# Driverless parcel van

**Who needs it, and why**
Parcel firms pay drivers to shuttle between the depot and the couriers on the street. They want a small electric van without a cab that drives itself to a meeting point, where the courier unloads it. Regional dealers sell and service it with ordinary workshop tools and wear parts from the trade. Volume: 1,500 a year.

**Load and loading**
- Payload 520 kg; one bay of at least 1.4 m³
- Loading from the right, at the kerb: opening at least 1.4 by 0.65 m, sill no higher than 800 mm
- One courier opens the door with one hand; it stays open

**Driving, fully laden**
- 50 km/h; starts and parks on a 20 % ramp
- 100 km with 100 stops
- Brakes at 5 m/s²
- Turning radius at most 4 m at the outer tyre
- Leans at most 5° at 0.3 g

**Size and mass**
- At most 3.1 m long, 1.2 m wide and 2.2 m high, door shut and wheels straight
- At most 700 kg empty
- Ground clearance at least 120 mm, empty

**Energy**
- 76.8 V nominal, 6 kW rated, which the dealers are equipped for
- Full charge within 8 hours from 230 V, 16 A, through a GB/T 20234.2 inlet
- The battery comes out without lifting the van

**Must fit**
- Supplied driving kit: a lidar of 105 mm diameter (four M5 on an 80 mm circle) with a clear level view all round on the road, twelve cameras, and a 110 W computer of 280 by 240 by 75 mm
- Number plates to GA 36, 440 by 140 mm, front and rear
- A 22 mm emergency stop at the rear that cuts traction

**Environment**
- Outdoors all year; electric units to IP55

**Cost**
- 70,000 yuan ex works
- At most 3 million yuan of tooling for the outer body

**Design reasoning**

**What 1,220 kg asks for**

I size everything for 700 kg of van plus 520 kg of parcels. On a 20 % ramp that needs 1,220 × 9.81 × 0.196 = 2.35 kN, plus 0.14 kN of rolling resistance. At a tyre radius of 260 mm this is about 650 N m at the wheels. At 50 km/h I reckon 275 N of drag, so 275 × 13.9 = 3.8 kW. A 6 kW motor has the power for that, and the ramp decides the gearing.

Two hub motors would each have to give 325 N m at standstill, and would be special parts for the dealers. I choose one motor of 28 N m rated and 85 N m peak on a rigid rear axle, geared 60/19 × 65/22 = 9.33 to 1. With 4 % lost, that gives 251 N m rated and 761 N m peak. One gear stage with the same 19-tooth pinion would need a wheel about 550 mm across, larger than the tyre, so there are two stages. The bought differential is rated at 800 N m. Each half shaft carries 381 N m through a 23.4 mm neck: 16 × 381,000 / (π × 23.4³) = 151 MPa in shear, which calls for quenched and tempered 42CrMo4. The parking brake sits on the input shaft, where holding the van on the ramp takes about 65 N m instead of 610.

**Narrow rails, soft springs, a tall load**

The battery is the heaviest single item, so it goes low between the axles. Twenty-four cells of 3.2 V and 230 Ah give 76.8 V and 17.7 kWh. A pack bolted up from below would need a lift. Mine slides out to the left on two angle rails, behind a hinged skirt, and unplugs itself as it moves. A pin locks it, and two keepers 2.5 mm above its lid stop it jumping.

That pack hangs in a bay of 40 mm tube under two main rails, 40 by 80 by 3 mm. The sprung 10.3 kN, spread over the wheelbase, bends each rail with 5,150 × 1.73 / 8 = 1.1 kN m. That is 80 MPa, without counting the bay's help. The rails stand 470 mm apart between their middles and can hardly go wider: at full lock and full bump, a front tyre comes within about 20 mm of them.

Independent suspension would need arms and uprights at each corner, and jointed shafts at the rear. Rigid axles on four links each are cheaper, and one pair of laser-cut lugs on each side carries both links and the damper. With the load in the middle of the bay, a rear wheel carries 3.4 kN. The 60 by 4 mm axle tube then sees 3,400 × 0.225 = 765 N m, or 83 MPa. A pothole at three times that gives 248 MPa, so the tube is S355.

The payload adds 1.68 kN to each rear spring. A 24 N/mm coil, right for the empty van, would sink 70 mm, and I have 55 mm. A stiffer coil would ride hard when empty. So a hollow rubber spring joins in after 12 mm.

The springs sit under the rails, so they resist roll poorly: 2 × 24,000 × 0.235² = 2.65 kN m/rad an axle. A laden body with its mass 0.6 m above the roll axis needs about 6.2 kN m/rad just to stay upright, more than the coils of both axles give. Each axle therefore gets a 30 mm stabiliser bar.

For steering, I take 6 kN on the front axle and 0.25 MPa in the tyres. Turning them at standstill takes 0.7/3 × √(6,000³/0.25) = 217 N m. At full lock the inner wheel's lever has shrunk to 56 mm, and the rack needs about 2.75 kN. The steering motor gives 45 N m on a pinion of 16 mm radius, 2.8 kN rated, and 4.1 kN peak.

**A door as long as the bay**

The opening takes most of the side, so a sliding door would have nowhere to go, and a roller shutter would eat into the bay. I hinge the door along the roof edge. Two 350 N gas struts give 2 × 350 × 0.183 = 128 N m when it is open, against about 80 N m from a 20 kg door. Shut, they pass over centre and press it closed. The courier must pull roughly 75 N at the handle, rather more as the gas is compressed, to start it, and less and less up to about 25°; then it rises by itself.

The bay floor is 3 mm aluminium on seven bearers. The bulkhead takes 520 × 5 = 2.6 kN under braking. If half lands on the tube behind it, that tube sees 95 MPa.

**A skin outside the load path**

The tooling limit settles the outside. There are 19 large panels. Injection moulds or press tools at about half a million yuan each would cost three times the budget; vacuum-forming tools at about 60,000 yuan come to 1.1 million. So, apart from the door and the flat left wall in 2 mm aluminium, the skin is 3 mm ABS, formed, trimmed and, except for the two skirts between the wheels, bonded with elastic polyurethane to a welded frame of 30 by 30 by 1.5 mm tube. Formed ABS is too soft to aim a lidar, so a steel mast passes through a slot in the roof and carries it from the frame. Only small pieces are injection moulded: the pedestal round the mast, the lidar's cap and the lamp rings.

Elsewhere I make parts serve twice. Both halves of the gear case are one gravity die casting, turned over. The knuckle is one investment casting for both sides. Most brackets are laser-cut plate without tools. Bearings, brakes, dampers, wheels and electronics are bought.

**Putting it together**

The chassis is welded and coated. The inverter and converter go up under the rails on their own tray, and come down the same way once the rear axle is lowered. Each axle arrives complete with links, springs, dampers and stabiliser, and is raised from below. Steering motor and power units follow, then the body frame on six M10 screws. Linings, nose electronics, skin, door, pack, hatch and wheels come last. The motor cables and brake hoses reach the moving axles in free loops. The motor unbolts from outside, so the gear case stays shut.

**Against the brief**

- Payload 520 kg: to be tested. The sums above hold at rest with the load in the middle of the bay; potholes and fatigue need proof. At three times the load the rails alone see 240 MPa, over S235's 235: the bay's help must be worked out.
- Bay: met, about 1.62 m³ against 1.4.
- Opening: met, 1.63 m between the strikers by 0.77 m, against 1.4 by 0.65. Sill: met, 727 mm of 800. The floor lies 144 mm lower, which keeps parcels in but means lifting them out.
- One-hand door: to be tested. Its free edge stands about 2.07 m up, a stretch for a short courier, and needs a pull strap, not drawn yet.
- 50 km/h: not shown. 4 kW at the motor is enough power, but at 4,760 rpm, 2.3 times its rated speed; its maker must confirm 8 N m there.
- 20 % ramp: met on peak torque, 761 against 650 N m. Rated torque holds only about 7 %, so long hills will heat the motor; the time it bears must be asked. Parking there: to be tested.
- 100 km: about 15 of 17.7 kWh by my sum; to be tested.
- Braking: needs 4.7 MPa at the 38 mm pistons; to be tested.
- Turning radius: met, about 3.5 m of 4. Steering at standstill with the front brakes on could stall at full lock, so the controller must free them first.
- Lean: estimated at 3.5°; to be tested.
- Size: met, 2.73 by 1.09 by 1.98 m, over the stop button, arches and lidar cap; 3.1, 1.2 and 2.2 allowed.
- Mass: the budget is 630 kg, but my tally of pieces is nearer 680; to be weighed.
- Clearance: 135 mm as drawn, but 120 isn't shown: at 700 kg the coils sink 6 mm more and the tyres flatten, so their loaded radius is needed. Laden, the frame sits lower.
- Voltage and power: met, 76.8 V and 6 kW.
- Charging: about 6 of 8 hours at 3.3 kW; met. Battery removal: met, but the cells alone weigh 100 kg, so it needs a trolley.
- Plates: met, 440 by 140 mm. Emergency stop: met, 22 mm, in the contactor's coil circuit. Driving kit: met, with twelve cameras, the computer, and the lidar at 1.9 m over a 1.69 m roof. The raised door blocks part of the lidar's view, but only at a stop.
- Outdoors all year: not met yet. Bare ABS turns brittle in sunlight and needs an ASA layer; below 0 °C the cells can't charge without a heater. The model has neither.
- IP55: to be tested on the units and pack. The lamp and latch controller is bought as a closed IP67 unit with sealed plugs, because a board under an open-ended cover in the vented nose would miss IP55, and water on it could put out the headlamps. Its lamps and fan draw 61 W; even at 0.1 ohm an output, that leaves less than 1 W of heat in the case.
- Cost: neither the price nor the body's tooling is costed beyond the estimate above, which omits the injection moulds; both need quotes at 1,500 a year. Formed panels, repeated parts and trade components serve it.
- Service: dealers must still try it with ordinary tools.

The spot I trust least is the joint between axle tubes and gear case. An axle that breaks at 50 km/h can kill, and a bad pothole puts 3 × 765 = 2,295 N m through this joint. A flange of S235 would near yield, so the tube's flange is of S355, like the tube. The aluminium end walls carry the same bending. I take each as a round plate of 100 mm radius, clamped at its edge, with a stiff boss of 43 mm radius in the middle. A 13 mm wall would see 1.53 × 2,295,000 / (100 × 13²) = 208 MPa, and A356 heat-treated to T6 yields from about 150. So the castings get that treatment and end walls of 18 mm, which see 108 MPa. The sum leaves out the bearing bores, and stronger steel doesn't help the weld between flange and tube, so before release the whole joint must pass a fatigue test.

design.py (build123d, millimetres) builds the pieces and their assembly, and ends with product, the parts list, where each made piece names the folder of its shop programs. Its other words: bodies: what moves as one, the first standing still; joins: how the copies of a body hold; joints: a tree, each at 0 in the pose drawn; stops: copies that meet at the end of a range; loops: pins that close a linkage; couples: gears, screws, belts and cables; rolls: how it runs on the floor; springs: their two ends; cables: drawn only; order: each copy with the way it comes from, and how far; show: about six seconds of the product at work; along: threaded on before the wire is fixed; bends: pressed aside as the other moves; carries: the load of its use; yearly: how many are made in a year; spec: the ratings, loads, sizes and flows of such a product; drives: what moves each axis; tools: tool points with their payload. Part 1 of 5:

FILE: design.py
"""Driverless parcel van: x forward, y left, z up, origin on the ground under the rear axle."""
from collections import defaultdict
from contextlib import contextmanager
from functools import cache
from math import acos, asin, atan2, cos, degrees, hypot, pi, radians, sin, tan

from build123d import *


# ---- Main sizes
WHEELBASE, TRACK = 1730, 920
TYRE_R, TYRE_W = 260, 145  # 145/65 R13
AXLE_Z = TYRE_R
AXLES = (0, WHEELBASE)
SIDES = (-1, 1)  # right, left

# ---- Skin
SKIN, SEAM, BOND, PAINT_FILM = 3, 3, 0.1, 0.04  # wall of the formed panels, gap between two of them, films of adhesive and of paint
WAIST_Y, WAIST_Z, LEAN = 524, 660, 1.5  # the sides are planes that lean in
TAIL_X, TAIL_CORNER = -428, 80
# z, front x, radii of crown, corner and cheek, the cheek's angle
NOSE_ROWS = [(150, 2232, 1700, 200, 2200, 5), (450, 2243, 1200, 185, 2200, 7), (750, 2201, 1050, 170, 2100, 8),
             (1050, 2153, 1050, 165, 1900, 8), (1350, 2090, 1050, 160, 1600, 8), (1650, 2002, 1050, 155, 1100, 8)]
HEM_Z, TAIL_HEM_Z, EAVES_Z = 200, 235, 1590
ARCH_R, FLARE_Y, FLARE_R, FLARE_ROUND, FLARE_CONE = 290, 544, 385, 80, 6
DOOR_X0, DOOR_X1, CORNER_X = -305, 1545, -398
SKIRT_Z, SKIRT_KNEE = 474, (270, 190, 420)  # the seam dips to each arch: start and end from the axle, end height
SCOOP_X, SCOOP_Z, SCOOP_DEPTH = (345, 1385), (255, 310, 425), 16
BUMPER_KNEE = ((1838, 500), (1922, 678))
STRIP_Z, STRIP_HALF = 352, (445, 385)
FACE_HALF, FACE_Z, FACE_CORNER, BROW_HALF = 398, (625, 1440), 75, 315
LAMP_Y, LAMP_Z, LAMP_HOLE = 297, 785, 176
PLATE_X, PLATE_Z, PLATE_SIZE, PLATE_HOLES = 2256, 438, (440, 140), (240, 115)  # Chinese number plate, GA 36
LOUVRE_X, LOUVRE_Z, LOUVRE_SLOT, LOUVRE_PITCH = 1695, 833, (102, 11), 23
POD_X, POD_Z, POD_SIZE, POD_LENSES = 1548, 683, (185, 54), (62, 132)
EYE_X, EYE_Z = 1697, 1305
INLET_X, INLET_Z, INLET_D = 400, 563, 130
BAND_Z, BAND_STEP = (1540, 1620), (1650, 1692)
BAND_ROWS = [(1520, 2034, 1050, 160, 1300, 8, 502), (1640, 2140, 1000, 170, 1300, 8, 510)]  # and the half width
ROOF_Z, ROOF_SEAM = (1620, 1688), 1548
ROOF_PLAN = (2134, 1000, 175, 1300, 8, 514)
ROOF_STEPS, ROOF_SHOULDER = [(0, 1610), (4, 1643), (70, 1668), (150, 1688)], 28  # inset and height; radius at the first step
LIDAR_X, LIDAR_D, LIDAR_H, CAP_D = 1643, 105, 72, 200
# z, rear x, front x, half width
PEDESTAL_ROWS = [(1680, 1540, 1976, 170), (1735, 1546, 1914, 138), (1790, 1552, 1853, 115), (1845, 1558, 1790, 95), (1880, 1566, 1745, 80), (1900, 1582, 1708, 62)]
PEDESTAL_EYE_Z, PEDESTAL_WINDOW = 1795, (140, 110, 1768)  # the rear window's width, height and middle
REAR_PLATE_Z, TAIL_LAMP, STOP_BUTTON, BUTTON_SEAL = 385, (300, 790), (0, 1010), 1
REAR_EYES = [(y, 1490) for y in (-330, 0, 330)]
CARRIER_HALF, CARRIER_Z, BROW_EYE_Z = 430, (230, 1534), 1508
LEAD_HOLE, LENS_HOLE, INLET_HOLE, PILOT = 12, 22, 80, 3.8  # PILOT: for the 4.8 tapping screws

# ---- Frame
RAIL, RAIL_Y, RAIL_Z = (40, 80, 3), 235, 510  # width, height and wall
RAIL_TOP, RAIL_UNDER = RAIL_Z + RAIL[1] / 2, RAIL_Z - RAIL[1] / 2
RAIL_X, BEAM_LENGTH = (TAIL_X + SKIN + BOND + RAIL[0], 2080), 760
BAY_TUBE, BAY_X, CLEARANCE = (40, 40, 3), 435, 135  # BAY_X: from each axle to its posts
BAY_FLOOR = CLEARANCE + BAY_TUBE[1]
BETWEEN_RAILS = 2 * RAIL_Y - RAIL[0]
AUX_TRAY, INVERTER_TRAY, INVERTER_MOUNTS, EARTH_STUD = ((470, 880), (-460, 514)), (70, 340), (90, 320), (487, -380)
MOUNT_X, MOUNT_Y, BRACKET_T, TRAY_T = (-335, 540, 1190), 283, 15, 3

# ---- Suspension. From the axle's middle: x toward the middle of the van, z up
LINK_LENGTH, LINK_Y, UPPER_LINK_Y = 380, 140, 60  # the upper links converge to UPPER_LINK_Y
LOWER_PIVOT, UPPER_PIVOT, DAMPER_PIVOT = (0, -75), (0, 85), (-90, -60)
LINK_TUBE, EYE, BUSH_D, SLEEVE = (25, 3), (38, 34), 32, (18, 40)  # diameter and wall, or diameter and length
LUG_T, LUG_R, LUG_REACH = 5, 20, 35
DAMPER_LENGTH, BUMP, DROOP, CUSHION = RAIL_Z - AXLE_Z - DAMPER_PIVOT[1], 55, 45, 43  # over CUSHION the bump stop, a rubber spring, helps to carry the load
AXLE_TUBE = (60, 4)
SEAT_Z, UPPER_SEAT_T, SPRING_RING = 40, 10, (86, 3, 14)
SPRING_WIRE, SPRING_OUTER, SPRING_COILS, SPRING_FREE = 10.5, 111, 5, 207  # 24 N/mm, 1,150 N when empty
SPRING_FITTED = RAIL_UNDER - UPPER_SEAT_T - AXLE_Z - SEAT_Z
PACKER = (30, 15)  # diameter and height; on the front dampers, it stops a steered tyre short of the arch's lip
STABILISER_D, STABILISER_BEND, STABILISER_SPLAY, STABILISER_TAIL, STABILISER_CHAMFER = 30, 60, 10, 45, 1  # the tail stands out beyond its bush's middle
STABILISER_Y, STABILISER_END_Y = 102, RAIL_Y  # its bushes on the frame, and under the axle
D_BUSH, D_BUSH_LIP = (25, 40), 3  # outer radius and width
CLAMP_T, CLAMP_FOOT, CLAMP_HOLES = 8, 28, 88

# ---- Hubs and brakes. Stations run outward from the van's middle plane
FLANGE_T, CARRIER_FACE, HOUSING_D, HOUSING_BARREL, HOUSING_PCD, HOUSING_END = 12, 432, 124, 84, 104, 482
WHEEL_BEARING, BEARING_AT = (40, 72, 37), 440
HUB_FLANGE, HUB_D, SPIGOT_D, HUB_END, NUT_SEAT, STUD_PCD = (484, 494), 126, 56, 512, 497, 100  # wheel fixing 4 x 100, centre bore 56.1
WHEEL_FACE, WHEEL_T, STUD_KNURL, STUD_TIP, DISC_D, DISC_RING = 500, 4.6, 12.5, 518, 220, (452, 462)
CALIPER_BOLTS = [(-78, side * 48) for side in SIDES]
SHAFT_SPLINE, MOTOR_SPLINE, STEER_SPLINE = (1, 26), (1, 17), (1, 14)  # module, teeth

# ---- Steering
KINGPIN_Y, KINGPIN_D, KINGPIN_EYE, KNUCKLE_LUG, KING_BUSH = 390, 20, (44, 80), (43.2, 68.2), (26, 32, 3)
ARM, ARM_T = (130, 32), 20  # the tie rod's ball: behind the kingpin, and inboard of it
RACK_X, RACK_Z, RACK_HALF, RACK_TRAVEL, RACK_HOUSING, PINION_R = 115, 18, 195, 72, 101, 16
RACK_FEET = [(RACK_X + i * 32, j * 70) for i in SIDES for j in SIDES]
COLUMN_RISE, COLUMN = 15, (75, 305, 360)  # the shaft's slope; from the pinion to its two joints and to the motor's face
STEER_PCD, RACK_PLATE_T = 84, 10

# ---- Reducer
HELIX, BACKLASH = 15, 0.2
RING_GEAR, COUNTER_PINION = (3, 60, -36, -6), (3, 19, -38, -4)  # module, teeth, from, to
COUNTER_GEAR, INPUT_PINION = (2, 65, 8, 30), (2, 22, 6, 32)
COUNTER_X = -3 * (RING_GEAR[1] + COUNTER_PINION[1]) / 2 / cos(radians(HELIX))
INPUT_X = COUNTER_X - 2 * (COUNTER_GEAR[1] + INPUT_PINION[1]) / 2 / cos(radians(HELIX))
RATIO = RING_GEAR[1] / COUNTER_PINION[1] * COUNTER_GEAR[1] / INPUT_PINION[1]
CASE_ROOM, CASE_WALL, CASE_END, CASE_FLANGE, CASE_INSIDE, CASE_FACE = (101, 66), 6, 18, (24, 8), 48, 75  # the end walls carry the axle's bending
MOTOR_PCD, MOTOR_FLANGE, MOTOR_NECK, MOTOR_THREAD = 90, 10, (60, 40), 18
DIFF_BEARING, COUNTER_BEARING, INPUT_BEARING = (40, 68, 15), (25, 52, 15), (20, 47, 14)
AXLE_SEAL, INPUT_SEAL, SEAL_AT = (30, 47, 7), (20, 35, 7), 68
DIFF_D, RING_PCD, RING_WEB, GEAR_SEAT, KEY = 92, 112, -18, 32, (10, 8, 22)
PLUG_AT, PLUG_SEAT = (-76, -62), CASE_INSIDE + CASE_END + 4
PARK_DISC, PARK_BOLTS = (140, 99, 105), [(-88, side * 34) for side in SIDES]

# ---- Body frame. Depths run inward from the skin
POST = (30, 30, 1.5)
BATTEN_DEPTH, POST_DEPTH = SKIN + BOND + POST[0] / 2, SKIN + BOND + POST[0] * 1.5
PORTAL_X, BEARER_X, BOW_X = (-335, 1520), (-335, -215, 215, 540, 865, 1190, 1520), (0, 750)
FLOOR_Z, BOW_Z, EAVES_BATTEN_Z, WAIST_BATTEN_Z, SKIRT_RAIL_Z = RAIL_TOP + POST[1], 1590, 1611, 620, 495
OPENING_X, OPENING_Z = (-200, 1505), (725, 1500)
BAY_MIDDLE, BAY_LENGTH = sum(PORTAL_X) / 2, PORTAL_X[1] - PORTAL_X[0] - POST[0]
SKIRT_RAIL_LENGTH, SKIRT_BRACKETS, EAVES_X = 1050, (-330, 330), (-330, 1648)
RACK_POST, NOSE_BEARER, SHELF_Z, DECK_Z, PLATE_T = (1950, 270), 800, 1000, 1573, 2
HANGER_X, LEFT_POST_X, PLATE_INSET = (540, 1190), 600, 42
NOSE_FRONTS = {FLOOR_Z: 2228, SHELF_Z: 2160, DECK_Z: 2062}
SKIN_BRACKET = (70, 40, 35)  # foot, width and rise
BRACKET_Y, ROOF_RIB, TAIL_RAIL_Z = 200, (250, -200, 1900), (690, 1615)
LINER_T, LINER_SCREWS = 1.5, [(x, z) for x in (-250, 170, 590, 1010, 1430) for z in (710, 1515)]
SERVICE_OPENING, SERVICE_Z, SERVICE_LAP = (700, 380), (815, 1270), 20  # in the bulkhead, to the electronics in the nose
BULKHEAD_T, BULKHEAD_BEND, BULKHEAD_RAIL_Z = 3, 4, 1046
MAST, LIDAR_Z, LIDAR_PCD, MAST_SLOT = (40, 40, 2), 1897, 80, (1695, 240, 120)
COLLAR_LAP, COLLAR_PASS, DRAIN = 15, (1700, 45), (20, 4)
CAMERA, BAND_CAMERAS = 30, (48, 1725)  # a camera's case; y of the front pair, x of the side pair
BAND_LENS_Z = DECK_Z + PLATE_T + CAMERA / 2
DECK_CAMERAS = [(2040, side * BAND_CAMERAS[0], 0) for side in SIDES] + [(BAND_CAMERAS[1], side * 462, side * 90) for side in SIDES]  # x, y, heading
MAST_CAMERAS = [(1790, 0, 0), (1600, 0, 180)]
ANTENNA, FAN_AT, BOARD_AT = (1800, 280), (1850, -120), (1680, 190)
FAN, FAN_BORE, FAN_HOLES, GUARD_T = (80, 25), 76, 71.5, 3
GROMMETS = {"Large grommet": 50, "Grommet": 24, "Small grommet": 16}  # the holes that they fit
FLOOR_PASSES, DECK_PASSES, TAIL_PASSES = ([(x, side * y) for side in SIDES] for x, y in ((1568, 170), (1580, 380), (-378, 280)))
DOOR_LEAD_Z, CEILING_LEAD_Y, RIB_LEAD_Z = -37, -410, 60  # below the hinge; above a rib's foot

# ---- Door. In its own frame: y inward from the outer face, z up from the hinge
DOOR_ANGLE, DOOR_HEIGHT, DOOR_SHEET = 121, 930, 2
DOOR_HINGES, HATCH_HINGES = (-110, 380, 870, 1360), (565, 1165)
LEAF_FACE, LEAF_HOLE, FIXED_LEAF_HOLES, MOVING_LEAF_HOLES = 6, 20, (-28, 28), (-12, 12)
HATCH_PIVOT_Z, HATCH_LOCK, HATCH_ANGLE = SKIRT_Z + SEAM / 2, (675, 226), 100
TOP_RAIL, BOTTOM_RAIL, STILE, RIB, DOOR_TUBE, RIB_X = 75, 100, 30, 50, (25, 2), (440, 930)
DOOR_T = DOOR_SHEET + BOND + DOOR_TUBE[0]
PAD_INSET, STRUT_PAD, LATCH_PAD, PAD_HOLES, STRUT_BRACKET_T = 35, 240, 130, 96, 8
STRUT_INSET, STRUT_RISE, STRUT_FOOT, STRUT_TUBE, STRUT_ROD, STRUT_BODY, STRUT_STROKE = 21, 67, 86, 22, 10, 400, 305
LOCK_COVERS = [(-135, 860, 170), (880, 1435, 120)]  # from, to, height
COVER_SCREWS = (-60, 360, 780, 960, 1350)
HANDLE_AT, HANDLE, HANDLE_HOLE = (560, -755), (200, 105), (170, 80)
BUFFERS, SMALL_BUFFERS = [(0, -875), (1180, -875)], [(-110, -905), (1340, -905)]

# ---- Traction pack and electronics
PACK_X, PACK, PACK_RAIL, PACK_LOCK_Y = 1081, (358, 800, 244), (40, 5, 900), 406
LOCK_BOSS, LOCK_HEIGHT, LOCK_THREAD, KEEPER_LENGTH = (28, 12), 24, 16, 300
PACK_Z, PACK_PLAY, SOCKET_Y = BAY_FLOOR + PACK_RAIL[1], 1, -427.5
CELL, CELL_PITCH, CELL_ROWS, CELL_FIRST, TERMINALS, CELLS_A_ROW = (174, 54, 207), 55, 177, -238, 122, 12
PACK_PORT, PORT_SCREWS, PORT_T = (0, 190), (-34, 34), 3
SWITCHGEAR = {"Contactor": (-105, (80, 60, 75)), "Pack fuse": (-25, (60, 40, 45)), "Battery manager": (78, (140, 90, 40))}  # x in the pack; size
SWITCHGEAR_Y = -330
# place; length, width and height; cooling fins
UNITS = {"Inverter": ((205, 100, RAIL_UNDER), (200, 170, 72), 9), "Converter": ((205, -120, RAIL_UNDER), (200, 130, 60), 7),
         "Charger": ((675, -340, BAY_FLOOR + TRAY_T), (300, 180, 95), 9), "Chassis controller": ((675, -60, BAY_FLOOR + TRAY_T), (200, 140, 45), 0),
         "Fuse box": ((770, 350, BAY_FLOOR + TRAY_T), (150, 110, 70), 0), "Brake booster": ((1690, -20, FLOOR_Z + PLATE_T), (170, 120, 110), 0),
         "Speaker": ((1700, -220, FLOOR_Z + PLATE_T), (110, 110, 60), 0), "Computer": ((1720, 110, SHELF_Z + PLATE_T), (280, 240, 75), 13),
         "Modem": ((1690, -280, SHELF_Z + PLATE_T), (140, 100, 35), 0), "Body controller": ((*BOARD_AT, FLOOR_Z + PLATE_T), (120, 90, 25), 0)}
AUX_BATTERY_AT, AUX_BATTERY, BATTERY_STOP = (570, 330), (130, 197, 200), (20, 3, 100)
BOARD_PLUGS = {"supply": (-50, 31), "CAN": (-50, -37), "switches": (43, -37)}  # pin 1
BOARD_OUTPUTS = {name: (48 - 12.2 * k, 35.2) for k, name in enumerate(("left headlamp", "right headlamp", "left side lamp", "right side lamp", "fan", "tail lamps", "rear latch", "front latch"))}

FAR = 3000
X_WAY, Y_WAY, FLIP = Location(Plane.YZ), Location(Plane.XZ), Rot(180, 0, 0)  # lay a piece's z along x or y, with its y up; turn it over


# ================================================================ Features

def slab(x=(-FAR, FAR), y=(-FAR, FAR), z=(-FAR, FAR)):
    """All that lies between these limits."""
    (x0, x1), (y0, y1), (z0, z1) = sorted(x), sorted(y), sorted(z)
    return Solid.make_box(x1 - x0, y1 - y0, z1 - z0, Plane((x0, y0, z0)))


def about(size, middle=0.0):
    return middle - size / 2, middle + size / 2


def through(sketch, start=-FAR, end=FAR):
    """A sketch on a main plane, drawn out along the positive axis that is square to it."""
    way = Vector(*(abs(v) for v in sketch.faces()[0].normal_at()))
    return [Solid.extrude(face.translate(way * start), way * (end - start)) for face in sketch.faces()]


def bores(plane, d, spots=((0, 0),), start=-FAR, end=FAR):
    """Cylinders at these places of a main plane."""
    with BuildSketch(plane) as rounds:
        with Locations(list(spots)):
            Circle(d / 2)
    return through(rounds.sketch, start, end)


def grid(u, v, centre=(0, 0)):
    return [(centre[0] + i * u / 2, centre[1] + j * v / 2) for i in SIDES for j in SIDES]


def ring_of(count, pcd, first=45, centre=(0, 0)):
    return [(centre[0] + pcd / 2 * cos(a), centre[1] + pcd / 2 * sin(a)) for a in (radians(first + 360 * k / count) for k in range(count))]


def frustum(rectangles, planes):
    """A ruled solid between rectangles (u0, u1, v0, v1) on these planes."""
    wires = [Wire.make_polygon([plane.from_local_coords(p) for p in ((u0, v0), (u1, v0), (u1, v1), (u0, v1))]) for (u0, u1, v0, v1), plane in zip(rectangles, planes)]
    return Solid.make_loft(wires, ruled=True)


def polygon(points, plane=Plane.XY):
    """An outline through (u, v), or (u, v, radius) at a rounded corner."""
    with BuildSketch(plane) as outline:
        with BuildLine():
            Polyline([p[:2] for p in points], close=True)
        make_face()
        for u, v, radius in (p for p in points if len(p) == 3):
            fillet(vertices().sort_by_distance((u, v, 0))[0], radius)
    return outline.sketch


def turned(*profile):
    """A body of revolution about z, through (radius, z)."""
    with BuildPart() as body:
        revolve(polygon(profile, Plane.XZ), Axis.Z)
    return body.part


def sleeve(inner, outer, start, end):
    return turned((inner / 2, start), (outer / 2, start), (outer / 2, end), (inner / 2, end))


def wrapped(*circles):
    """The outline of a band drawn round circles (u, v, radius), given counter-clockwise."""
    spans = []
    for (u0, v0, r0), (u1, v1, r1) in zip(circles, circles[1:] + circles[:1]):
        spans.append(atan2(v1 - v0, u1 - u0) - acos((r0 - r1) / hypot(u1 - u0, v1 - v0)))
    on = lambda circle, a: (circle[0] + circle[2] * cos(a), circle[1] + circle[2] * sin(a))
    with BuildSketch() as outline:
        with BuildLine():
            for k, circle in enumerate(circles):
                a, b = spans[k - 1], spans[k]
                ThreePointArc(on(circle, a), on(circle, a + (b - a) % (2 * pi) / 2), on(circle, b))
                Line(on(circle, b), on(circles[(k + 1) % len(circles)], b))
        make_face()
    return outline.sketch


def bent(points, t, plane, radius=None):
    """The section of a bent sheet: one face runs through the points, and the metal lies to their left."""
    radius = radius or t
    ways = [atan2(b[1] - a[1], b[0] - a[0]) for a, b in zip(points, points[1:])]
    near, far = [], []
    for (u, v), a, b in zip(points, ways[:1] + ways, ways + ways[-1:]):
        turn = (b - a + pi) % (2 * pi) - pi
        other = (u - t * sin(a + turn / 2) / cos(turn / 2), v + t * cos(a + turn / 2) / cos(turn / 2))
        near.append((u, v, radius + t * (turn > 0)) if turn else (u, v))
        far.append((*other, radius + t * (turn < 0)) if turn else other)
    return polygon(near + far[::-1], plane)


def drilled(solids, *holes):
    """A piece of these solids, less these lists of holes."""
    with BuildPart() as piece:
        add(solids)
        for group in holes:
            add(group, mode=Mode.SUBTRACT)
    return piece.part


def box_tube(section, length, *holes, bevel=0):
    """A length of box section along z, about its middle, with parallel ends."""
    w, h, wall = section
    with BuildPart() as tube:
        with BuildSketch():
            RectangleRounded(w, h, 2 * wall)
            RectangleRounded(w - 2 * wall, h - 2 * wall, wall, mode=Mode.SUBTRACT)
        extrude(amount=length / 2 + h * bool(bevel), both=True)
        if bevel:
            for side in SIDES:
                split(bisect_by=Plane((0, 0, side * length / 2), z_dir=(0, side * sin(radians(bevel)), -side * cos(radians(bevel)))))
        for group in holes:
            add(group, mode=Mode.SUBTRACT)
    return tube.part


def angle_bar(leg, wall, length, *holes):
    """An equal angle along z, with its corner on the axis."""
    return drilled(through(polygon([(0, 0), (leg, 0), (leg, wall), (wall, wall), (wall, leg), (0, leg)]), *about(length)), *holes)


def flat(size, t, *holes, corner=3, centre=(0, 0)):
    """A rectangle of sheet on z = 0."""
    with BuildPart() as sheet:
        with BuildSketch(), Locations(centre):
            RectangleRounded(*size, corner)
        extrude(amount=t)
        for group in holes:
            add(group, mode=Mode.SUBTRACT)
    return sheet.part


def mirrored(part):
    with BuildPart() as other:
        add(part.mirror(Plane.XZ))
    return other.part


def pitch_radius(module, teeth, helix=0):
    return module * teeth / 2 / cos(radians(helix))


def tooth_outline(module, teeth, helix=0, play=BACKLASH):
    """Involute teeth of 20 degrees, the first on +x; a negative play widens them, for a splined bore."""
    r, pressure = pitch_radius(module, teeth, helix), atan2(tan(radians(20)), cos(radians(helix)))
    base, root, tip = r * cos(pressure), r - 1.25 * module - min(play, 0), r + module - min(play, 0)
    involute = lambda radius: tan(a := acos(min(base / radius, 1))) - a
    half = lambda radius: pi / 2 / teeth - play / 2 / r + involute(r) - involute(radius)
    at = lambda radius, a: (radius * cos(a), radius * sin(a))
    foot = max(base, root + 0.45 * module)
    flank = [(root, half(foot) + 0.16 * module / r), *((s, half(s)) for s in (foot, (foot + tip) / 2, tip))]
    edges_ = []
    for k in range(teeth):
        up, down = ([at(s, 2 * pi * k / teeth + side * a) for s, a in flank] for side in SIDES)
        following = at(root, 2 * pi * (k + 1) / teeth - flank[0][1])
        edges_ += [Edge.make_line(*up[:2]), Edge.make_three_point_arc(*up[1:]), Edge.make_line(up[3], down[3]),
                   Edge.make_three_point_arc(*down[:0:-1]), Edge.make_line(down[1], down[0]), Edge.make_line(down[0], following)]
    return Face(Wire(edges_))


def twist(gear, hand, z):
    """Degrees by which a helical gear's teeth have turned at z."""
    module, teeth, start, _ = gear
    return degrees(hand * (z - start) * tan(radians(HELIX)) / pitch_radius(module, teeth, HELIX))


def helical(gear, hand):
    module, teeth, start, end = gear
    return Solid.extrude_linear_with_rotation(tooth_outline(module, teeth, HELIX).translate((0, 0, start)), (0, 0, start), (0, 0, end - start), twist(gear, hand, end))


def splined(spline, start, end, play=0.15):
    return Solid.extrude(tooth_outline(*spline, play=play).translate((0, 0, start)), (0, 0, end - start))


# ================================================================ Standard parts

CAP_HEAD = {3: 5.5, 4: 7, 5: 8.5, 6: 10, 8: 13, 10: 16, 12: 18}
NUT = {3: (5.5, 2.4, 4), 4: (7, 3.2, 5), 5: (8, 4.7, 6.2), 10: (16, 8.4, 11.4), 12: (18, 10.8, 14.4), 16: (24, 14.8, 19.6)}  # across flats, height, height with the insert


def hexagon(across, start, end):
    with BuildSketch() as outline:
        RegularPolygon(across / 2, 6, major_radius=False)
    return through(outline.sketch, start, end)


def shank(d, length):
    tip = min(0.6, 0.12 * d)
    return [(0, -length), (d / 2 - tip, -length), (d / 2, tip - length), (d / 2, 0)]


@cache
def cap_screw(d, length):
    r = CAP_HEAD[d] / 2
    return drilled(turned(*shank(d, length), (r, 0), (r, 0.9 * d), (r - 0.09 * d, d), (0, d)), hexagon(0.8 * d, 0.45 * d, d))


@cache
def button_screw(d, length):
    return drilled(turned(*shank(d, length), (0.95 * d, 0), (0.95 * d, 0.08 * d), (0.75 * d, 0.36 * d), (0.38 * d, 0.55 * d), (0, 0.55 * d)), hexagon(0.6 * d, 0.2 * d, d))


@cache
def tapping_screw(length):
    body = turned((0, -length), (0.5, -length), (2.4, 3.84 - length), (2.4, 0), (4.55, 0), (4.55, 2.3), (3.05, 3.98), (0, 3.98))
    return drilled(body, [slab(about(u), about(v), (1.8, 5)) for u, v in ((4.6, 1), (1, 4.6))])


@cache
def hex_bolt(d, length):
    return drilled([turned(*shank(d, length), (0, 0)), *hexagon(NUT[d][0], 0, 0.625 * d)])


@cache
def set_screw(d, length):
    return drilled(turned(*shank(d, length), (0, 0)), hexagon(d / 2, -0.39 * length, 0))


@cache
def lock_nut(d):
    across, height, overall = NUT[d]
    return drilled([*hexagon(across, 0, height), turned((0, height), (0.47 * across, height), (0.4 * across, overall), (0, overall))], bores(Plane.XY, d))


def make_wheel_nut():
    return drilled([*hexagon(18, 0, 9.6), turned((0, 9.6), (8.55, 9.6), (8.55, 24, 8.2), (0, 24))], bores(Plane.XY, 12, end=14.4))


def make_jam_nut():
    return drilled(hexagon(18, 0, 6), bores(Plane.XY, 12))


def raceway(size, play=0.0):
    """The inner ring's outside. The balls that run in its groove are drawn with the outer ring."""
    bore, outside, width = size
    r = bore / 2 + 0.16 * (outside - bore) + play
    return [(r, 0), (r, 0.3 * width + play), (r - 1.5, 0.3 * width + play), (r - 1.5, 0.7 * width - play), (r, 0.7 * width - play), (r, width)]


def inner_ring(size):
    bore, _, width = size
    return turned((bore / 2, 0), *raceway(size), (bore / 2, width))


def outer_ring(size):
    _, outside, width = size
    return turned((outside / 2 - 0.3, 0), (outside / 2, 0.3), (outside / 2, width - 0.3), (outside / 2 - 0.3, width), *raceway(size, 0.05)[::-1])


def lip_seal(size):
    bore, outside, width = (size[0] / 2, size[1] / 2 + 0.1, size[2])
    return turned((outside, 0), (outside, width), (bore + 1, width), (bore, 2), (bore + 1.5, 0.5), (bore + 2.5, width - 2), (outside - 1.5, width - 2), (outside - 1.5, 0))


# ================================================================ Skin

def half_width(z):
    return WAIST_Y - (z - WAIST_Z) * tan(radians(LEAN))


def plan(z, front, crown, corner, cheek, sweep, half, inset=0.0, tail=TAIL_X):
    """The body's outline at one height, of tangent arcs: tail, side, cheek, corner and crown."""
    a = radians(sweep)
    half, front, tail = half - inset, front - inset, tail + inset
    crown, corner, cheek, tail_corner = (max(r - inset, 30) for r in (crown, corner, cheek, TAIL_CORNER))
    b = asin((half - cheek * (1 - cos(a)) - corner * cos(a)) / (crown - corner))
    side_end = front - cheek * sin(a) - corner * (cos(b) - sin(a)) - crown * (1 - cos(b))
    cheek_end = (side_end + cheek * sin(a), half - cheek * (1 - cos(a)))
    crown_end = (front - crown * (1 - cos(b)), crown * sin(b))
    left = [((tail, half - tail_corner), tail_corner), ((tail + tail_corner, half), None), ((side_end, half), cheek), (cheek_end, corner), (crown_end, crown)]
    points = [p for p, _ in left] + [(p[0], -p[1]) for p, _ in left[::-1]]
    radii = [r for _, r in left] + [r for _, r in left[-2::-1]] + [None]
    with BuildSketch(Plane.XY.offset(z)) as outline:
        with BuildLine():
            for p, q, r in zip(points, points[1:] + points[:1], radii):
                RadiusArc(p, q, r) if r else Line(p, q)
        make_face()
    return outline.sketch


def wall_frame(side):
    """The side wall's own frame: origin on the skin at the waist, y inward on the right and outward on the left."""
    return Pos(0, side * WAIST_Y, WAIST_Z) * Rot(side * LEAN, 0, 0)


@cache
def hull(inset):
    with BuildPart() as body:
        loft([plan(*row, half_width(row[0]), inset) for row in NOSE_ROWS])
    return body.part


@cache
def flare(inset):
    """The swelling round both wheel arches of one axle."""
    with BuildPart() as swelling:
        with BuildSketch():
            rim = FLARE_R - inset
            apex, edge = (FLARE_Y - inset + (ARCH_R - r) * tan(radians(FLARE_CONE)) for r in (0, rim))
            Polygon((0, -apex), (rim, -edge), (rim, edge), (0, apex), align=None)
            fillet(vertices().group_by(Axis.X)[-1], FLARE_ROUND - inset)
        revolve(axis=Axis.Y)
    return swelling.part


def in_order(group):
    return sorted(group, key=lambda edge: [round(v) for v in edge @ 0.5])


def plinth(inset):
    """The flat seat of the number plate, with sloping sides."""
    slopes, depths = (radians(25), radians(12)), (50, inset)
    halves = [[size / 2 + 3 + depth * tan(a) - inset / cos(a) for size, a in zip(PLATE_SIZE, slopes)] for depth in depths]
    with BuildPart() as seat:
        add(frustum([(-u, u, PLATE_Z - v, PLATE_Z + v) for u, v in halves], [Plane.YZ.offset(PLATE_X - depth) for depth in depths]))
        fillet(in_order(edges() - edges().group_by(Axis.X)[0]), 7 - inset)
    return seat.part


@cache
def body_form(inset):
    """The body below the roof band: hull, flares, the plinth of the number plate and the scoops in the skirts."""
    z0, z1, z2 = SCOOP_Z
    with BuildPart() as form:
        add(hull(inset))
        add(plinth(inset))
        fillet(in_order(edges(Select.NEW)), 6 + inset)
        with Locations([(x, 0, AXLE_Z) for x in AXLES]):
            add(flare(inset))
        mouth = (*SCOOP_X, z0 - WAIST_Z - 6, z2 - WAIST_Z + 12)
        floor = (SCOOP_X[0] + 90, SCOOP_X[1] - 90, z1 - WAIST_Z - 4, z1 - WAIST_Z + 4)
        scoop = frustum([mouth, floor], [Plane.XZ.offset(-depth - inset) for depth in (-2, SCOOP_DEPTH)]).moved(wall_frame(-1))
        add([scoop, scoop.mirror(Plane.XZ)], mode=Mode.SUBTRACT)
    return form.part


def shell(form, region, outer=0.0, wall=SKIN):
    """The wall between two sizes of a form, inside a region."""
    return (form(outer) & region) - form(outer + wall)


def arches():
    with BuildSketch(Plane.XZ) as openings:
        with Locations([(x, AXLE_Z) for x in AXLES]):
            Circle(ARCH_R)
    return through(openings.sketch)


def skirt_outline(grow):
    start, end, low = SKIRT_KNEE
    with BuildSketch(Plane.XZ) as outline:
        top = [(end - grow, low + grow), (start - grow, SKIRT_Z + grow), (WHEELBASE - start + grow, SKIRT_Z + grow), (WHEELBASE - end + grow, low + grow)]
        Polygon((end - grow, 0), (WHEELBASE - end + grow, 0), *top[::-1], align=None)
        fillet(vertices().group_by(Axis.Y)[-1], 30 + grow)
    return through(outline.sketch)


def bumper_outline(grow):
    (x0, z0), (x1, z1) = BUMPER_KNEE
    with BuildSketch(Plane.XZ) as outline:
        Polygon((x0 - grow, 0), (FAR, 0), (FAR, z1 + grow), (x1 - grow, z1 + grow), (x0 - grow, z0 + grow), align=None)
        fillet(vertices().sort_by_distance((x1, z1, 0))[0], 45 + grow)
    return through(outline.sketch)


def face_outline(grow):
    with BuildSketch(Plane.YZ) as outline:
        with Locations((0, sum(FACE_Z) / 2)):
            RectangleRounded(2 * (FACE_HALF + grow), FACE_Z[1] - FACE_Z[0] + 2 * grow, FACE_CORNER + grow)
    return through(outline.sketch, WHEELBASE)


def strip_outline(grow):
    low, high = (half + grow for half in STRIP_HALF)
    with BuildSketch(Plane.YZ) as outline:
        Polygon((-low, 0), (low, 0), (low, HEM_Z - 10), (high, STRIP_Z + grow), (-high, STRIP_Z + grow), (-low, HEM_Z - 10), align=None)
        fillet(vertices().group_by(Axis.Y)[-1], 50 + grow)
    return through(outline.sketch, WHEELBASE + ARCH_R)


@cache
def make_nose_side_right():
    with BuildSketch(Plane.XZ) as openings:
        with Locations((LOUVRE_X, LOUVRE_Z)), GridLocations(0, LOUVRE_PITCH, 1, 4):
            SlotOverall(*LOUVRE_SLOT)
        Polygon((BAND_STEP[0] - SEAM, EAVES_Z + 1), (BAND_STEP[1] - SEAM, BAND_Z[0] - 1), (FAR, BAND_Z[0] - 1), (FAR, EAVES_Z + 1), align=None)
        fillet(vertices().sort_by_distance((BAND_STEP[1], BAND_Z[0], 0))[0], 9)
    with BuildPart() as panel:
        add(shell(body_form, slab((DOOR_X1 + SEAM, FAR), (-FAR, -BROW_HALF - SEAM), (SKIRT_Z, EAVES_Z))))
        add(through(openings.sketch) + arches() + bumper_outline(SEAM) + face_outline(SEAM), mode=Mode.SUBTRACT)
        add(bores(Plane.XZ, LEAD_HOLE, [(EYE_X, EYE_Z), (POD_X + POD_SIZE[0] / 2, POD_Z)]), mode=Mode.SUBTRACT)  # leads of the side camera and the side lamp
    return panel.part


def make_nose_side_left():
    return mirrored(make_nose_side_right())


def make_brow():
    with BuildPart() as panel:
        add(shell(hull, slab((WHEELBASE, FAR), (-BROW_HALF, BROW_HALF), (FACE_Z[1] + SEAM, BAND_Z[0] - 1))))
        add(bores(Plane.YZ, LEAD_HOLE, [(0, BROW_EYE_Z)]), mode=Mode.SUBTRACT)
    return panel.part


def lamp_holes(d):
    return bores(Plane.YZ, d, [(side * LAMP_Y, LAMP_Z) for side in SIDES])


def make_front_panel():
    with BuildPart() as panel:
        add(shell(hull, face_outline(0)[0]))
        add(lamp_holes(LAMP_HOLE), mode=Mode.SUBTRACT)
    return panel.part


def make_front_bumper():
    with BuildPart() as panel:
        add(shell(body_form, bumper_outline(0)[0] & slab(z=(HEM_Z, FAR))))
        add(arches() + face_outline(SEAM) + strip_outline(SEAM), mode=Mode.SUBTRACT)
        add(bores(Plane.YZ, 6, grid(*PLATE_HOLES, (0, PLATE_Z))), mode=Mode.SUBTRACT)
    return panel.part


def make_bumper_strip():
    with BuildPart() as panel:
        add(shell(hull, strip_outline(0)[0] & slab(z=(HEM_Z, FAR))))
    return panel.part


@cache
def side_panel():
    with BuildPart() as panel:
        add(shell(body_form, slab((CORNER_X, DOOR_X1), (FACE_HALF, FAR), (HEM_Z, WAIST_Z - SEAM))))
        add(arches() + skirt_outline(SEAM) + [slab((-FAR, 0), z=(0, TAIL_HEM_Z))], mode=Mode.SUBTRACT)
    return panel.part


def make_side_panel_right():
    with BuildPart() as panel:
        add(side_panel().mirror(Plane.XZ))
        add(bores(Plane.XZ, INLET_HOLE, [(INLET_X, INLET_Z)]), mode=Mode.SUBTRACT)
    return panel.part


def make_side_panel_left():
    with BuildPart() as panel:
        add(side_panel())
        add(bores(Plane.XZ, 6, [(x + dx, HATCH_PIVOT_Z + LEAF_HOLE) for x in HATCH_HINGES for dx in FIXED_LEAF_HOLES]), mode=Mode.SUBTRACT)
    return panel.part


@cache
def make_skirt():
    with BuildPart() as panel:
        add(shell(body_form, skirt_outline(0)[0] & slab(y=(-FAR, -FACE_HALF), z=(HEM_Z, FAR))))
        add(arches(), mode=Mode.SUBTRACT)
    return panel.part


def make_hatch():  # the left skirt
    with BuildPart() as panel:
        add(make_skirt().mirror(Plane.XZ))
        add(bores(Plane.XZ, 6, [(x + dx, HATCH_PIVOT_Z - LEAF_HOLE) for x in HATCH_HINGES for dx in MOVING_LEAF_HOLES]), mode=Mode.SUBTRACT)
        add(bores(Plane.XZ, 19.5, [HATCH_LOCK]), mode=Mode.SUBTRACT)
    return panel.part


def make_nose_carrier():  # the black inner shell that all front panels are bonded to
    with BuildPart() as panel:
        add(shell(hull, slab((WHEELBASE, FAR), (-CARRIER_HALF, CARRIER_HALF), CARRIER_Z), outer=SKIN + BOND))
        add(lamp_holes(LAMP_HOLE) + bores(Plane.YZ, LEAD_HOLE, [(0, BROW_EYE_Z)]), mode=Mode.SUBTRACT)
    return panel.part


@cache
def make_rear_corner_right():
    with BuildPart() as panel:
        add(shell(hull, slab((CORNER_X, DOOR_X0 - SEAM), (-FAR, -FACE_HALF), (WAIST_Z, EAVES_Z))))
    return panel.part


def make_rear_corner_left():
    return mirrored(make_rear_corner_right())


def make_rear_panel():
    with BuildPart() as panel:
        add(shell(hull, slab((-FAR, CORNER_X - SEAM), z=(WAIST_Z, EAVES_Z))))
        add(bores(Plane.YZ, LEAD_HOLE, REAR_EYES + [(side * TAIL_LAMP[0], TAIL_LAMP[1]) for side in SIDES]), mode=Mode.SUBTRACT)
        add(bores(Plane.YZ, 22.5, [STOP_BUTTON]), mode=Mode.SUBTRACT)  # for a 22 mm button, IEC 60947-5-1
    return panel.part


def make_rear_bumper():
    with BuildPart() as panel:
        add(shell(hull, slab((-FAR, CORNER_X - SEAM), z=(TAIL_HEM_Z, WAIST_Z - SEAM))))
        add(bores(Plane.YZ, 6, grid(*PLATE_HOLES, (0, REAR_PLATE_Z))), mode=Mode.SUBTRACT)
    return panel.part


def make_rear_band():
    with BuildPart() as band:
        add(shell(hull, slab((-FAR, CORNER_X + 25), z=(EAVES_Z + 2, ROOF_Z[0]))))
    return band.part


@cache
def band_form(inset):
    with BuildPart() as form:
        loft([plan(z + inset * 0.45, *rest, inset * 0.93) for z, *rest in BAND_ROWS], ruled=True)
    return form.part


def make_roof_band():
    with BuildSketch(Plane.XZ) as outline:
        Polygon((BAND_STEP[0], BAND_Z[1]), (BAND_STEP[0], EAVES_Z + 1), (BAND_STEP[1], BAND_Z[0]), (FAR, BAND_Z[0]), (FAR, BAND_Z[1]), align=None)
    with BuildPart() as band:
        add(shell(band_form, through(outline.sketch)[0]))
        add(bores(Plane.YZ, LENS_HOLE, [(side * BAND_CAMERAS[0], BAND_LENS_Z) for side in SIDES], WHEELBASE), mode=Mode.SUBTRACT)
        add(bores(Plane.XZ, LENS_HOLE, [(BAND_CAMERAS[1], BAND_LENS_Z)]), mode=Mode.SUBTRACT)
    return band.part


def stepped_in(steps, wall):
    """A profile of (inset, height), moved square to itself by a wall."""
    out = []
    for k, (inset, z) in enumerate(steps):
        near = [(a, b) for a, b in zip(steps, steps[1:]) if steps[k] in (a, b)]
        turns = [atan2(b[1] - a[1], b[0] - a[0]) for a, b in near] + [0] * (k == len(steps) - 1)
        mean, spread = sum(turns) / len(turns), (turns[0] - turns[-1]) / 2
        out.append((inset + wall * sin(mean) / cos(spread), z - wall * cos(mean) / cos(spread)))
    return out


@cache
def roof_form(wall):
    steps = stepped_in(ROOF_STEPS, wall)
    with BuildPart() as form:
        loft([plan(z, *ROOF_PLAN, inset, TAIL_X - 4) for inset, z in steps], ruled=True)
        fillet(edges().filter_by_position(Axis.Z, steps[1][1] - 0.01, steps[1][1] + 0.01), ROOF_SHOULDER - wall)
    return form.part


def make_roof_cap():
    with BuildPart() as cap:
        add(shell(roof_form, slab((ROOF_SEAM, FAR), z=(ROOF_Z[0], FAR))))
        with BuildSketch():  # the mast passes here
            with Locations((MAST_SLOT[0], 0)):
                RectangleRounded(*MAST_SLOT[1:], 30)
        extrude(amount=FAR, mode=Mode.SUBTRACT)
    return cap.part


def make_roof():
    with BuildPart() as roof:
        add(shell(roof_form, slab((-FAR, ROOF_SEAM - SEAM), z=(ROOF_Z[0], FAR))))
    return roof.part


@cache
def pedestal_form(wall):
    """Sections of two half ellipses about the lidar's axis; each of the three outlines is moved in square to its slope."""
    sections = []
    for k, (z, *outlines) in enumerate(PEDESTAL_ROWS):
        below, above = PEDESTAL_ROWS[max(k - 1, 0)], PEDESTAL_ROWS[min(k + 1, len(PEDESTAL_ROWS) - 1)]
        slopes = [abs(b - a) / (above[0] - below[0]) for a, b in zip(below[1:], above[1:])]
        rear, front, half = (size - wall * (hypot(1, s) - s) for size, s in zip((LIDAR_X - outlines[0], outlines[1] - LIDAR_X, outlines[2]), slopes))
        with BuildSketch(Plane.XY.offset(z - wall)) as section:
            with BuildLine():
                spots = [(LIDAR_X + (front if cos(a) > 0 else rear) * cos(a), half * sin(a)) for a in (radians(d) for d in range(180, 540, 20))]
                Spline(spots, periodic=True)
            make_face()
        sections.append(section.sketch)
    with BuildPart() as form:
        loft(sections)
    return form.part


def pedestal_window():
    with BuildSketch(Plane.YZ) as window:
        with Locations((0, PEDESTAL_WINDOW[2])):
            RectangleRounded(*PEDESTAL_WINDOW[:2], 30)
    return through(window.sketch, end=LIDAR_X)


def pedestal_drain():  # lets out the rain that comes in at the rear window
    (width, height), foot = DRAIN, ROOF_Z[1] + BOND
    return through(polygon([(-width / 2 - 2, foot - 1), (width / 2 + 2, foot - 1), (width / 2 - 2, foot + height), (2 - width / 2, foot + height)], Plane.YZ), end=LIDAR_X)


def make_pedestal():
    with BuildPart() as cover:
        add(shell(pedestal_form, slab(z=(ROOF_Z[1] + BOND, FAR))))
        add(bores(Plane.XY, LIDAR_D + 2, [(LIDAR_X, 0)], LIDAR_Z - 5), mode=Mode.SUBTRACT)
        add(bores(Plane.YZ, LENS_HOLE, [(0, PEDESTAL_EYE_Z)], LIDAR_X), mode=Mode.SUBTRACT)
        add(pedestal_window() + pedestal_drain(), mode=Mode.SUBTRACT)
    return cover.part


def on_skin(form, start, way):
    """The plane that touches a form where a line from inside leaves it; its y axis points up."""
    point, normal = max(form.find_intersection_points(Axis(start, way)), key=lambda hit: hit[0].dot(Vector(way)))
    normal = normal if normal.dot(Vector(way)) > 0 else -normal
    return Plane(point, x_dir=Vector(0, 0, 1).cross(normal), z_dir=normal)


# ================================================================ Frame

def feet(name):
    """Where an electronic unit's four screws stand."""
    (x, y, _), (length, width, _), _ = UNITS[name]
    return grid(length + 18, width - 30, (x, y))


def make_rail():
    return box_tube(RAIL, RAIL_X[1] - RAIL_X[0])


def make_bumper_beam():
    return box_tube(RAIL, BEAM_LENGTH)


def make_cross_member():
    return box_tube(RAIL, BETWEEN_RAILS)


def make_bay_post():
    return box_tube(BAY_TUBE, RAIL_UNDER - BAY_FLOOR)


def make_bay_beam():
    return box_tube(BAY_TUBE, BETWEEN_RAILS)


def make_bay_rail():
    return box_tube(BAY_TUBE, WHEELBASE - 2 * BAY_X + BAY_TUBE[0])


def make_frame_lug():
    with BuildPart() as lug:
        with BuildSketch():
            Circle(LUG_R)
            Rectangle(LUG_REACH, 2 * LUG_R, align=(Align.MIN, Align.CENTER))
            Circle(6.15, mode=Mode.SUBTRACT)
        extrude(amount=LUG_T / 2, both=True)
    return lug.part


def make_upper_spring_seat():
    return flat((120, 120), UPPER_SEAT_T, bores(Plane.XY, 10), corner=20)


def make_spring_ring():
    d, wall, height = SPRING_RING
    return sleeve(d - 2 * wall, d, 0, height)


def make_body_bracket():
    return flat((30, 50), BRACKET_T, bores(Plane.XY, 10, [(0, MOUNT_Y - RAIL_Y - RAIL[0] / 2)]), centre=(0, 25))


STRAP_SCREWS = [(AUX_BATTERY_AT[0] + side * (AUX_BATTERY[0] / 2 + 18), AUX_BATTERY_AT[1]) for side in SIDES]


def make_aux_tray():
    """Its left flange is the keeper of the hatch's lock."""
    (x0, x1), (y0, y1) = AUX_TRAY
    section = bent([(y0, 22), (y0, 0), (y1, 0), (y1, 36)], TRAY_T, Plane.YZ)
    return drilled(through(section, x0, x1), bores(Plane.XY, 5.5, feet("Charger") + feet("Chassis controller") + feet("Fuse box") + STRAP_SCREWS + [EARTH_STUD]))


def make_battery_stop():
    return angle_bar(*BATTERY_STOP)


TRAY_BOLTS = [(x, side * MOUNT_Y) for x in INVERTER_MOUNTS for side in SIDES]


def make_inverter_tray():
    """Bolted under the rails, so that it comes down with its two units."""
    x0, x1 = INVERTER_TRAY
    return flat((x1 - x0, 2 * MOUNT_Y + 34), TRAY_T, bores(Plane.XY, 5.5, feet("Inverter") + feet("Converter")), bores(Plane.XY, 11, TRAY_BOLTS), centre=((x0 + x1) / 2, 0), corner=8)


def make_pack_rail():
    """The lock passes through the hole in one rail, and the stop in the other."""
    return angle_bar(*PACK_RAIL, bores(Plane.YZ, 13, [(LOCK_HEIGHT, PACK_LOCK_Y)]))


def make_lock_boss():
    side, t = LOCK_BOSS
    return flat((side, side), t, bores(Plane.XY, 12))


def make_pack_keeper():
    """Hangs just over the pack's lid, and keeps the pack from jumping out of its rails."""
    return box_tube(BAY_TUBE, KEEPER_LENGTH)


def make_socket_bracket():
    """Spans the pack rails at their right end and carries the socket that the pack plugs into."""
    height = PACK_PORT[1] + 35
    section = bent([(-35, 0), (0, 0), (0, height)], 3, Plane.YZ)
    outline = polygon([(-175, -1), (175, -1), (175, 30), (60, height + 1), (-60, height + 1), (-175, 30)], Plane.XZ)
    return drilled(through(section)[0] & through(outline)[0], bores(Plane.XZ, 40, [PACK_PORT]), bores(Plane.XZ, 5.5, [(x, PACK_PORT[1]) for x in PORT_SCREWS]))


# The steering column's frame, seen from the front axle's middle: z runs up the shaft from the pinion, x across the van
COLUMN_FRAME = Location(Plane((RACK_X, 0, RACK_Z + PINION_R + 4), x_dir=(0, 1, 0), z_dir=(-cos(radians(COLUMN_RISE)), 0, sin(radians(COLUMN_RISE)))))


def make_steering_bracket():
    """In the column's frame, y down: a plate under the motor's face, and a flange that lies under the cross member."""
    a, face = radians(COLUMN_RISE), COLUMN[2]
    rise = (RAIL_UNDER - AXLE_Z - (COLUMN_FRAME * Pos(0, 0, face)).position.Z) / cos(a)
    section = bent([(55, face), (-rise, face), (-rise - 100 * sin(a), face - 100 * cos(a))], 6, Plane.YZ, 8)
    return drilled(through(section, -55, 55), bores(Plane.XY, 40, start=face - 7), bores(Plane.XY, 9, ring_of(4, STEER_PCD), start=face - 7))


# ================================================================ Suspension

def make_link_eye():
    d, length = EYE
    return turned((BUSH_D / 2, 0.8 - length / 2), (BUSH_D / 2 + 0.8, -length / 2), (d / 2, -length / 2), (d / 2, length / 2), (BUSH_D / 2 + 0.8, length / 2), (BUSH_D / 2, length / 2 - 0.8))


def link_tube(offset):
    """A tube along z, coped at both ends for eyes that lie offset to each other."""
    d, wall = LINK_TUBE
    length, skew = hypot(LINK_LENGTH, offset), degrees(atan2(offset, LINK_LENGTH))
    copes = [Pos(0, 0, side * length / 2) * Rot(0, skew, 0) * bores(Plane.YZ, EYE[0])[0] for side in SIDES]
    return drilled(sleeve(d - 2 * wall, d, *about(length - EYE[0] + 8)), copes)


def make_lower_link():
    return link_tube(0)


def make_upper_link():
    return link_tube(LINK_Y - UPPER_LINK_Y)


def make_bush_rubber():
    return sleeve(SLEEVE[0] + 0.1, BUSH_D + 0.1, *about(EYE[1] + 2))


def make_bush_sleeve():
    r, half = SLEEVE[0] / 2, SLEEVE[1] / 2
    return turned((6.1, -half), (r + 3, -half), (r + 3, 1.9 - half), (r, 1.9 - half), (r, half - 1.9), (r + 3, half - 1.9), (r + 3, half), (6.1, half))


def make_axle_lug():
    """Slides over the axle tube, and carries the upper link, the lower link and the damper."""
    with BuildPart() as lug:
        extrude(wrapped((*LOWER_PIVOT, LUG_R), (0, 0, 44), (*UPPER_PIVOT, LUG_R), (*DAMPER_PIVOT, LUG_R)), LUG_T / 2, both=True)
        add(bores(Plane.XY, AXLE_TUBE[0] + 0.3) + bores(Plane.XY, 12.3, (LOWER_PIVOT, UPPER_PIVOT, DAMPER_PIVOT)), mode=Mode.SUBTRACT)
    return lug.part


def make_spring_saddle():
    section = bent([(56, 0), (56, SEAT_Z), (-56, SEAT_Z), (-56, 0)], 4, Plane.YZ)
    return drilled(through(section, -56, 56), bores(Plane.XZ, AXLE_TUBE[0] + 0.3))


def make_coil_spring():
    return sleeve(SPRING_OUTER - 2 * SPRING_WIRE, SPRING_OUTER, 0, SPRING_FITTED)


def make_bump_stop():
    """A hollow rubber spring. The empty van rides on its coils alone."""
    tip = BUMP - CUSHION - SPRING_FITTED
    ribs = [(35 - k - 6 * (k % 2), tip * k / 6) for k in range(7)]
    return turned((0, UPPER_SEAT_T), (5, UPPER_SEAT_T), (5, 0), *ribs, (14, tip), (14, -20), (0, -20))


def damper_eye(z):
    return Pos(0, 0, z) * Y_WAY * sleeve(SLEEVE[0] + 0.1, 34, *about(EYE[1] + 2))


DAMPER_TOP = DAMPER_LENGTH - BUMP - 32


def make_damper_body():
    with BuildPart() as body:
        add([damper_eye(0), turned((0, 14), (9, 14), (9, 24), (18, 30), (18, DAMPER_TOP), (0, DAMPER_TOP))])
        add(bores(Plane.XY, 31, start=36, end=DAMPER_TOP - 14) + bores(Plane.XY, 12.1, start=40), mode=Mode.SUBTRACT)
    return body.part


def make_damper_rod():
    piston = DAMPER_TOP - 14 - DROOP
    return drilled([damper_eye(DAMPER_LENGTH), turned((0, piston - 16), (15.4, piston - 16), (15.4, piston), (6, piston), (6, DAMPER_TOP + BUMP), (14, DAMPER_TOP + BUMP),
                                                       (14, DAMPER_TOP + BUMP + 8), (8, DAMPER_LENGTH - 14), (0, DAMPER_LENGTH - 14))])


def make_damper_packer():
    """Clips on the rod from the side, under its collar."""
    d, height = PACKER
    mouth = polygon([(0, -5.6), (4, -5.6), (d / 2, -9), (d / 2, 9), (4, 5.6), (0, 5.6)])
    return drilled(sleeve(11.95, d, -height, 0), through(mouth))


# The stabiliser turns in two bushes on posts between the bay beams. Its arms slope down to two more, on pads under the axle's tube.
STABILISER_POST = UPPER_PIVOT[1] - LOWER_PIVOT[1] - BAY_TUBE[1]
STABILISER_POST_X, STABILISER_Z = BAY_X + (BAY_TUBE[0] - RAIL[1]) / 2, (LOWER_PIVOT[1] + UPPER_PIVOT[1]) / 2
STABILISER_X, STABILISER_DROP = STABILISER_POST_X - RAIL[1] / 2 - BRACKET_T - D_BUSH[0], AXLE_TUBE[0] / 2 + BRACKET_T + D_BUSH[0]
STABILISER_SLOPE = atan2(STABILISER_Z, STABILISER_X) + asin(STABILISER_DROP / hypot(STABILISER_X, STABILISER_Z))
STABILISER_REACH = STABILISER_X * cos(STABILISER_SLOPE) + STABILISER_Z * sin(STABILISER_SLOPE)

STABILISER_CORNER = STABILISER_END_Y - STABILISER_REACH * tan(radians(STABILISER_SPLAY))
STABILISER_ARM = STABILISER_REACH / cos(radians(STABILISER_SPLAY)) + STABILISER_TAIL
STABILISER_TIP = (STABILISER_ARM * cos(radians(STABILISER_SPLAY)), STABILISER_CORNER + STABILISER_ARM * sin(radians(STABILISER_SPLAY)))
CLAMP_SCREWS = [(x, 0) for x in about(CLAMP_HOLES)]


def make_stabiliser():
    """The anti-roll bar, with its arms toward +x."""
    x, y = STABILISER_TIP
    with BuildPart() as bar:
        with BuildLine() as path:
            FilletPolyline((x, -y), (0, -STABILISER_CORNER), (0, STABILISER_CORNER), (x, y), radius=STABILISER_BEND)
        with BuildSketch(Plane((x, -y, 0), z_dir=(-x, y - STABILISER_CORNER, 0))):
            Circle(STABILISER_D / 2)
        sweep(path=path.line)
        chamfer(faces().filter_by(GeomType.PLANE).edges(), STABILISER_CHAMFER)
    return bar.part


def make_stabiliser_post():
    return box_tube(RAIL, STABILISER_POST)


def make_stabiliser_pad():
    return flat((STABILISER_POST, D_BUSH[1]), BRACKET_T, bores(Plane.XY, 10, CLAMP_SCREWS))


def d_block(radius, width):
    """Round over the bar, which runs along y, and flat on the pad below it."""
    with BuildSketch(Plane.XZ) as section:
        with BuildLine():
            Polyline((-radius, 0), (-radius, -D_BUSH[0]), (radius, -D_BUSH[0]), (radius, 0))
            ThreePointArc((radius, 0), (0, radius), (-radius, 0))
        make_face()
    return through(section.sketch, *about(width))


def make_d_bush():
    """The clamp squeezes it between its two lips."""
    r, width = D_BUSH
    lips = [lip.translate((0, y, 0)) for y in about(width - D_BUSH_LIP) for lip in d_block(r + D_BUSH_LIP, D_BUSH_LIP)]
    return drilled(d_block(r + 0.3, width) + lips, bores(Plane.XZ, STABILISER_D + 0.1))


def make_stabiliser_clamp():
    r, width = D_BUSH[0], D_BUSH[1] - 2 * D_BUSH_LIP
    foot = Pos(0, 0, -r) * flat((CLAMP_HOLES + 24, width), CLAMP_FOOT, bores(Plane.XY, 11, CLAMP_SCREWS), corner=8)
    return drilled([foot, *d_block(r + CLAMP_T, width)], d_block(r, FAR))


# ================================================================ Hubs, brakes and wheels: z runs outward from the van's middle plane

BEARING_END = BEARING_AT + WHEEL_BEARING[2]
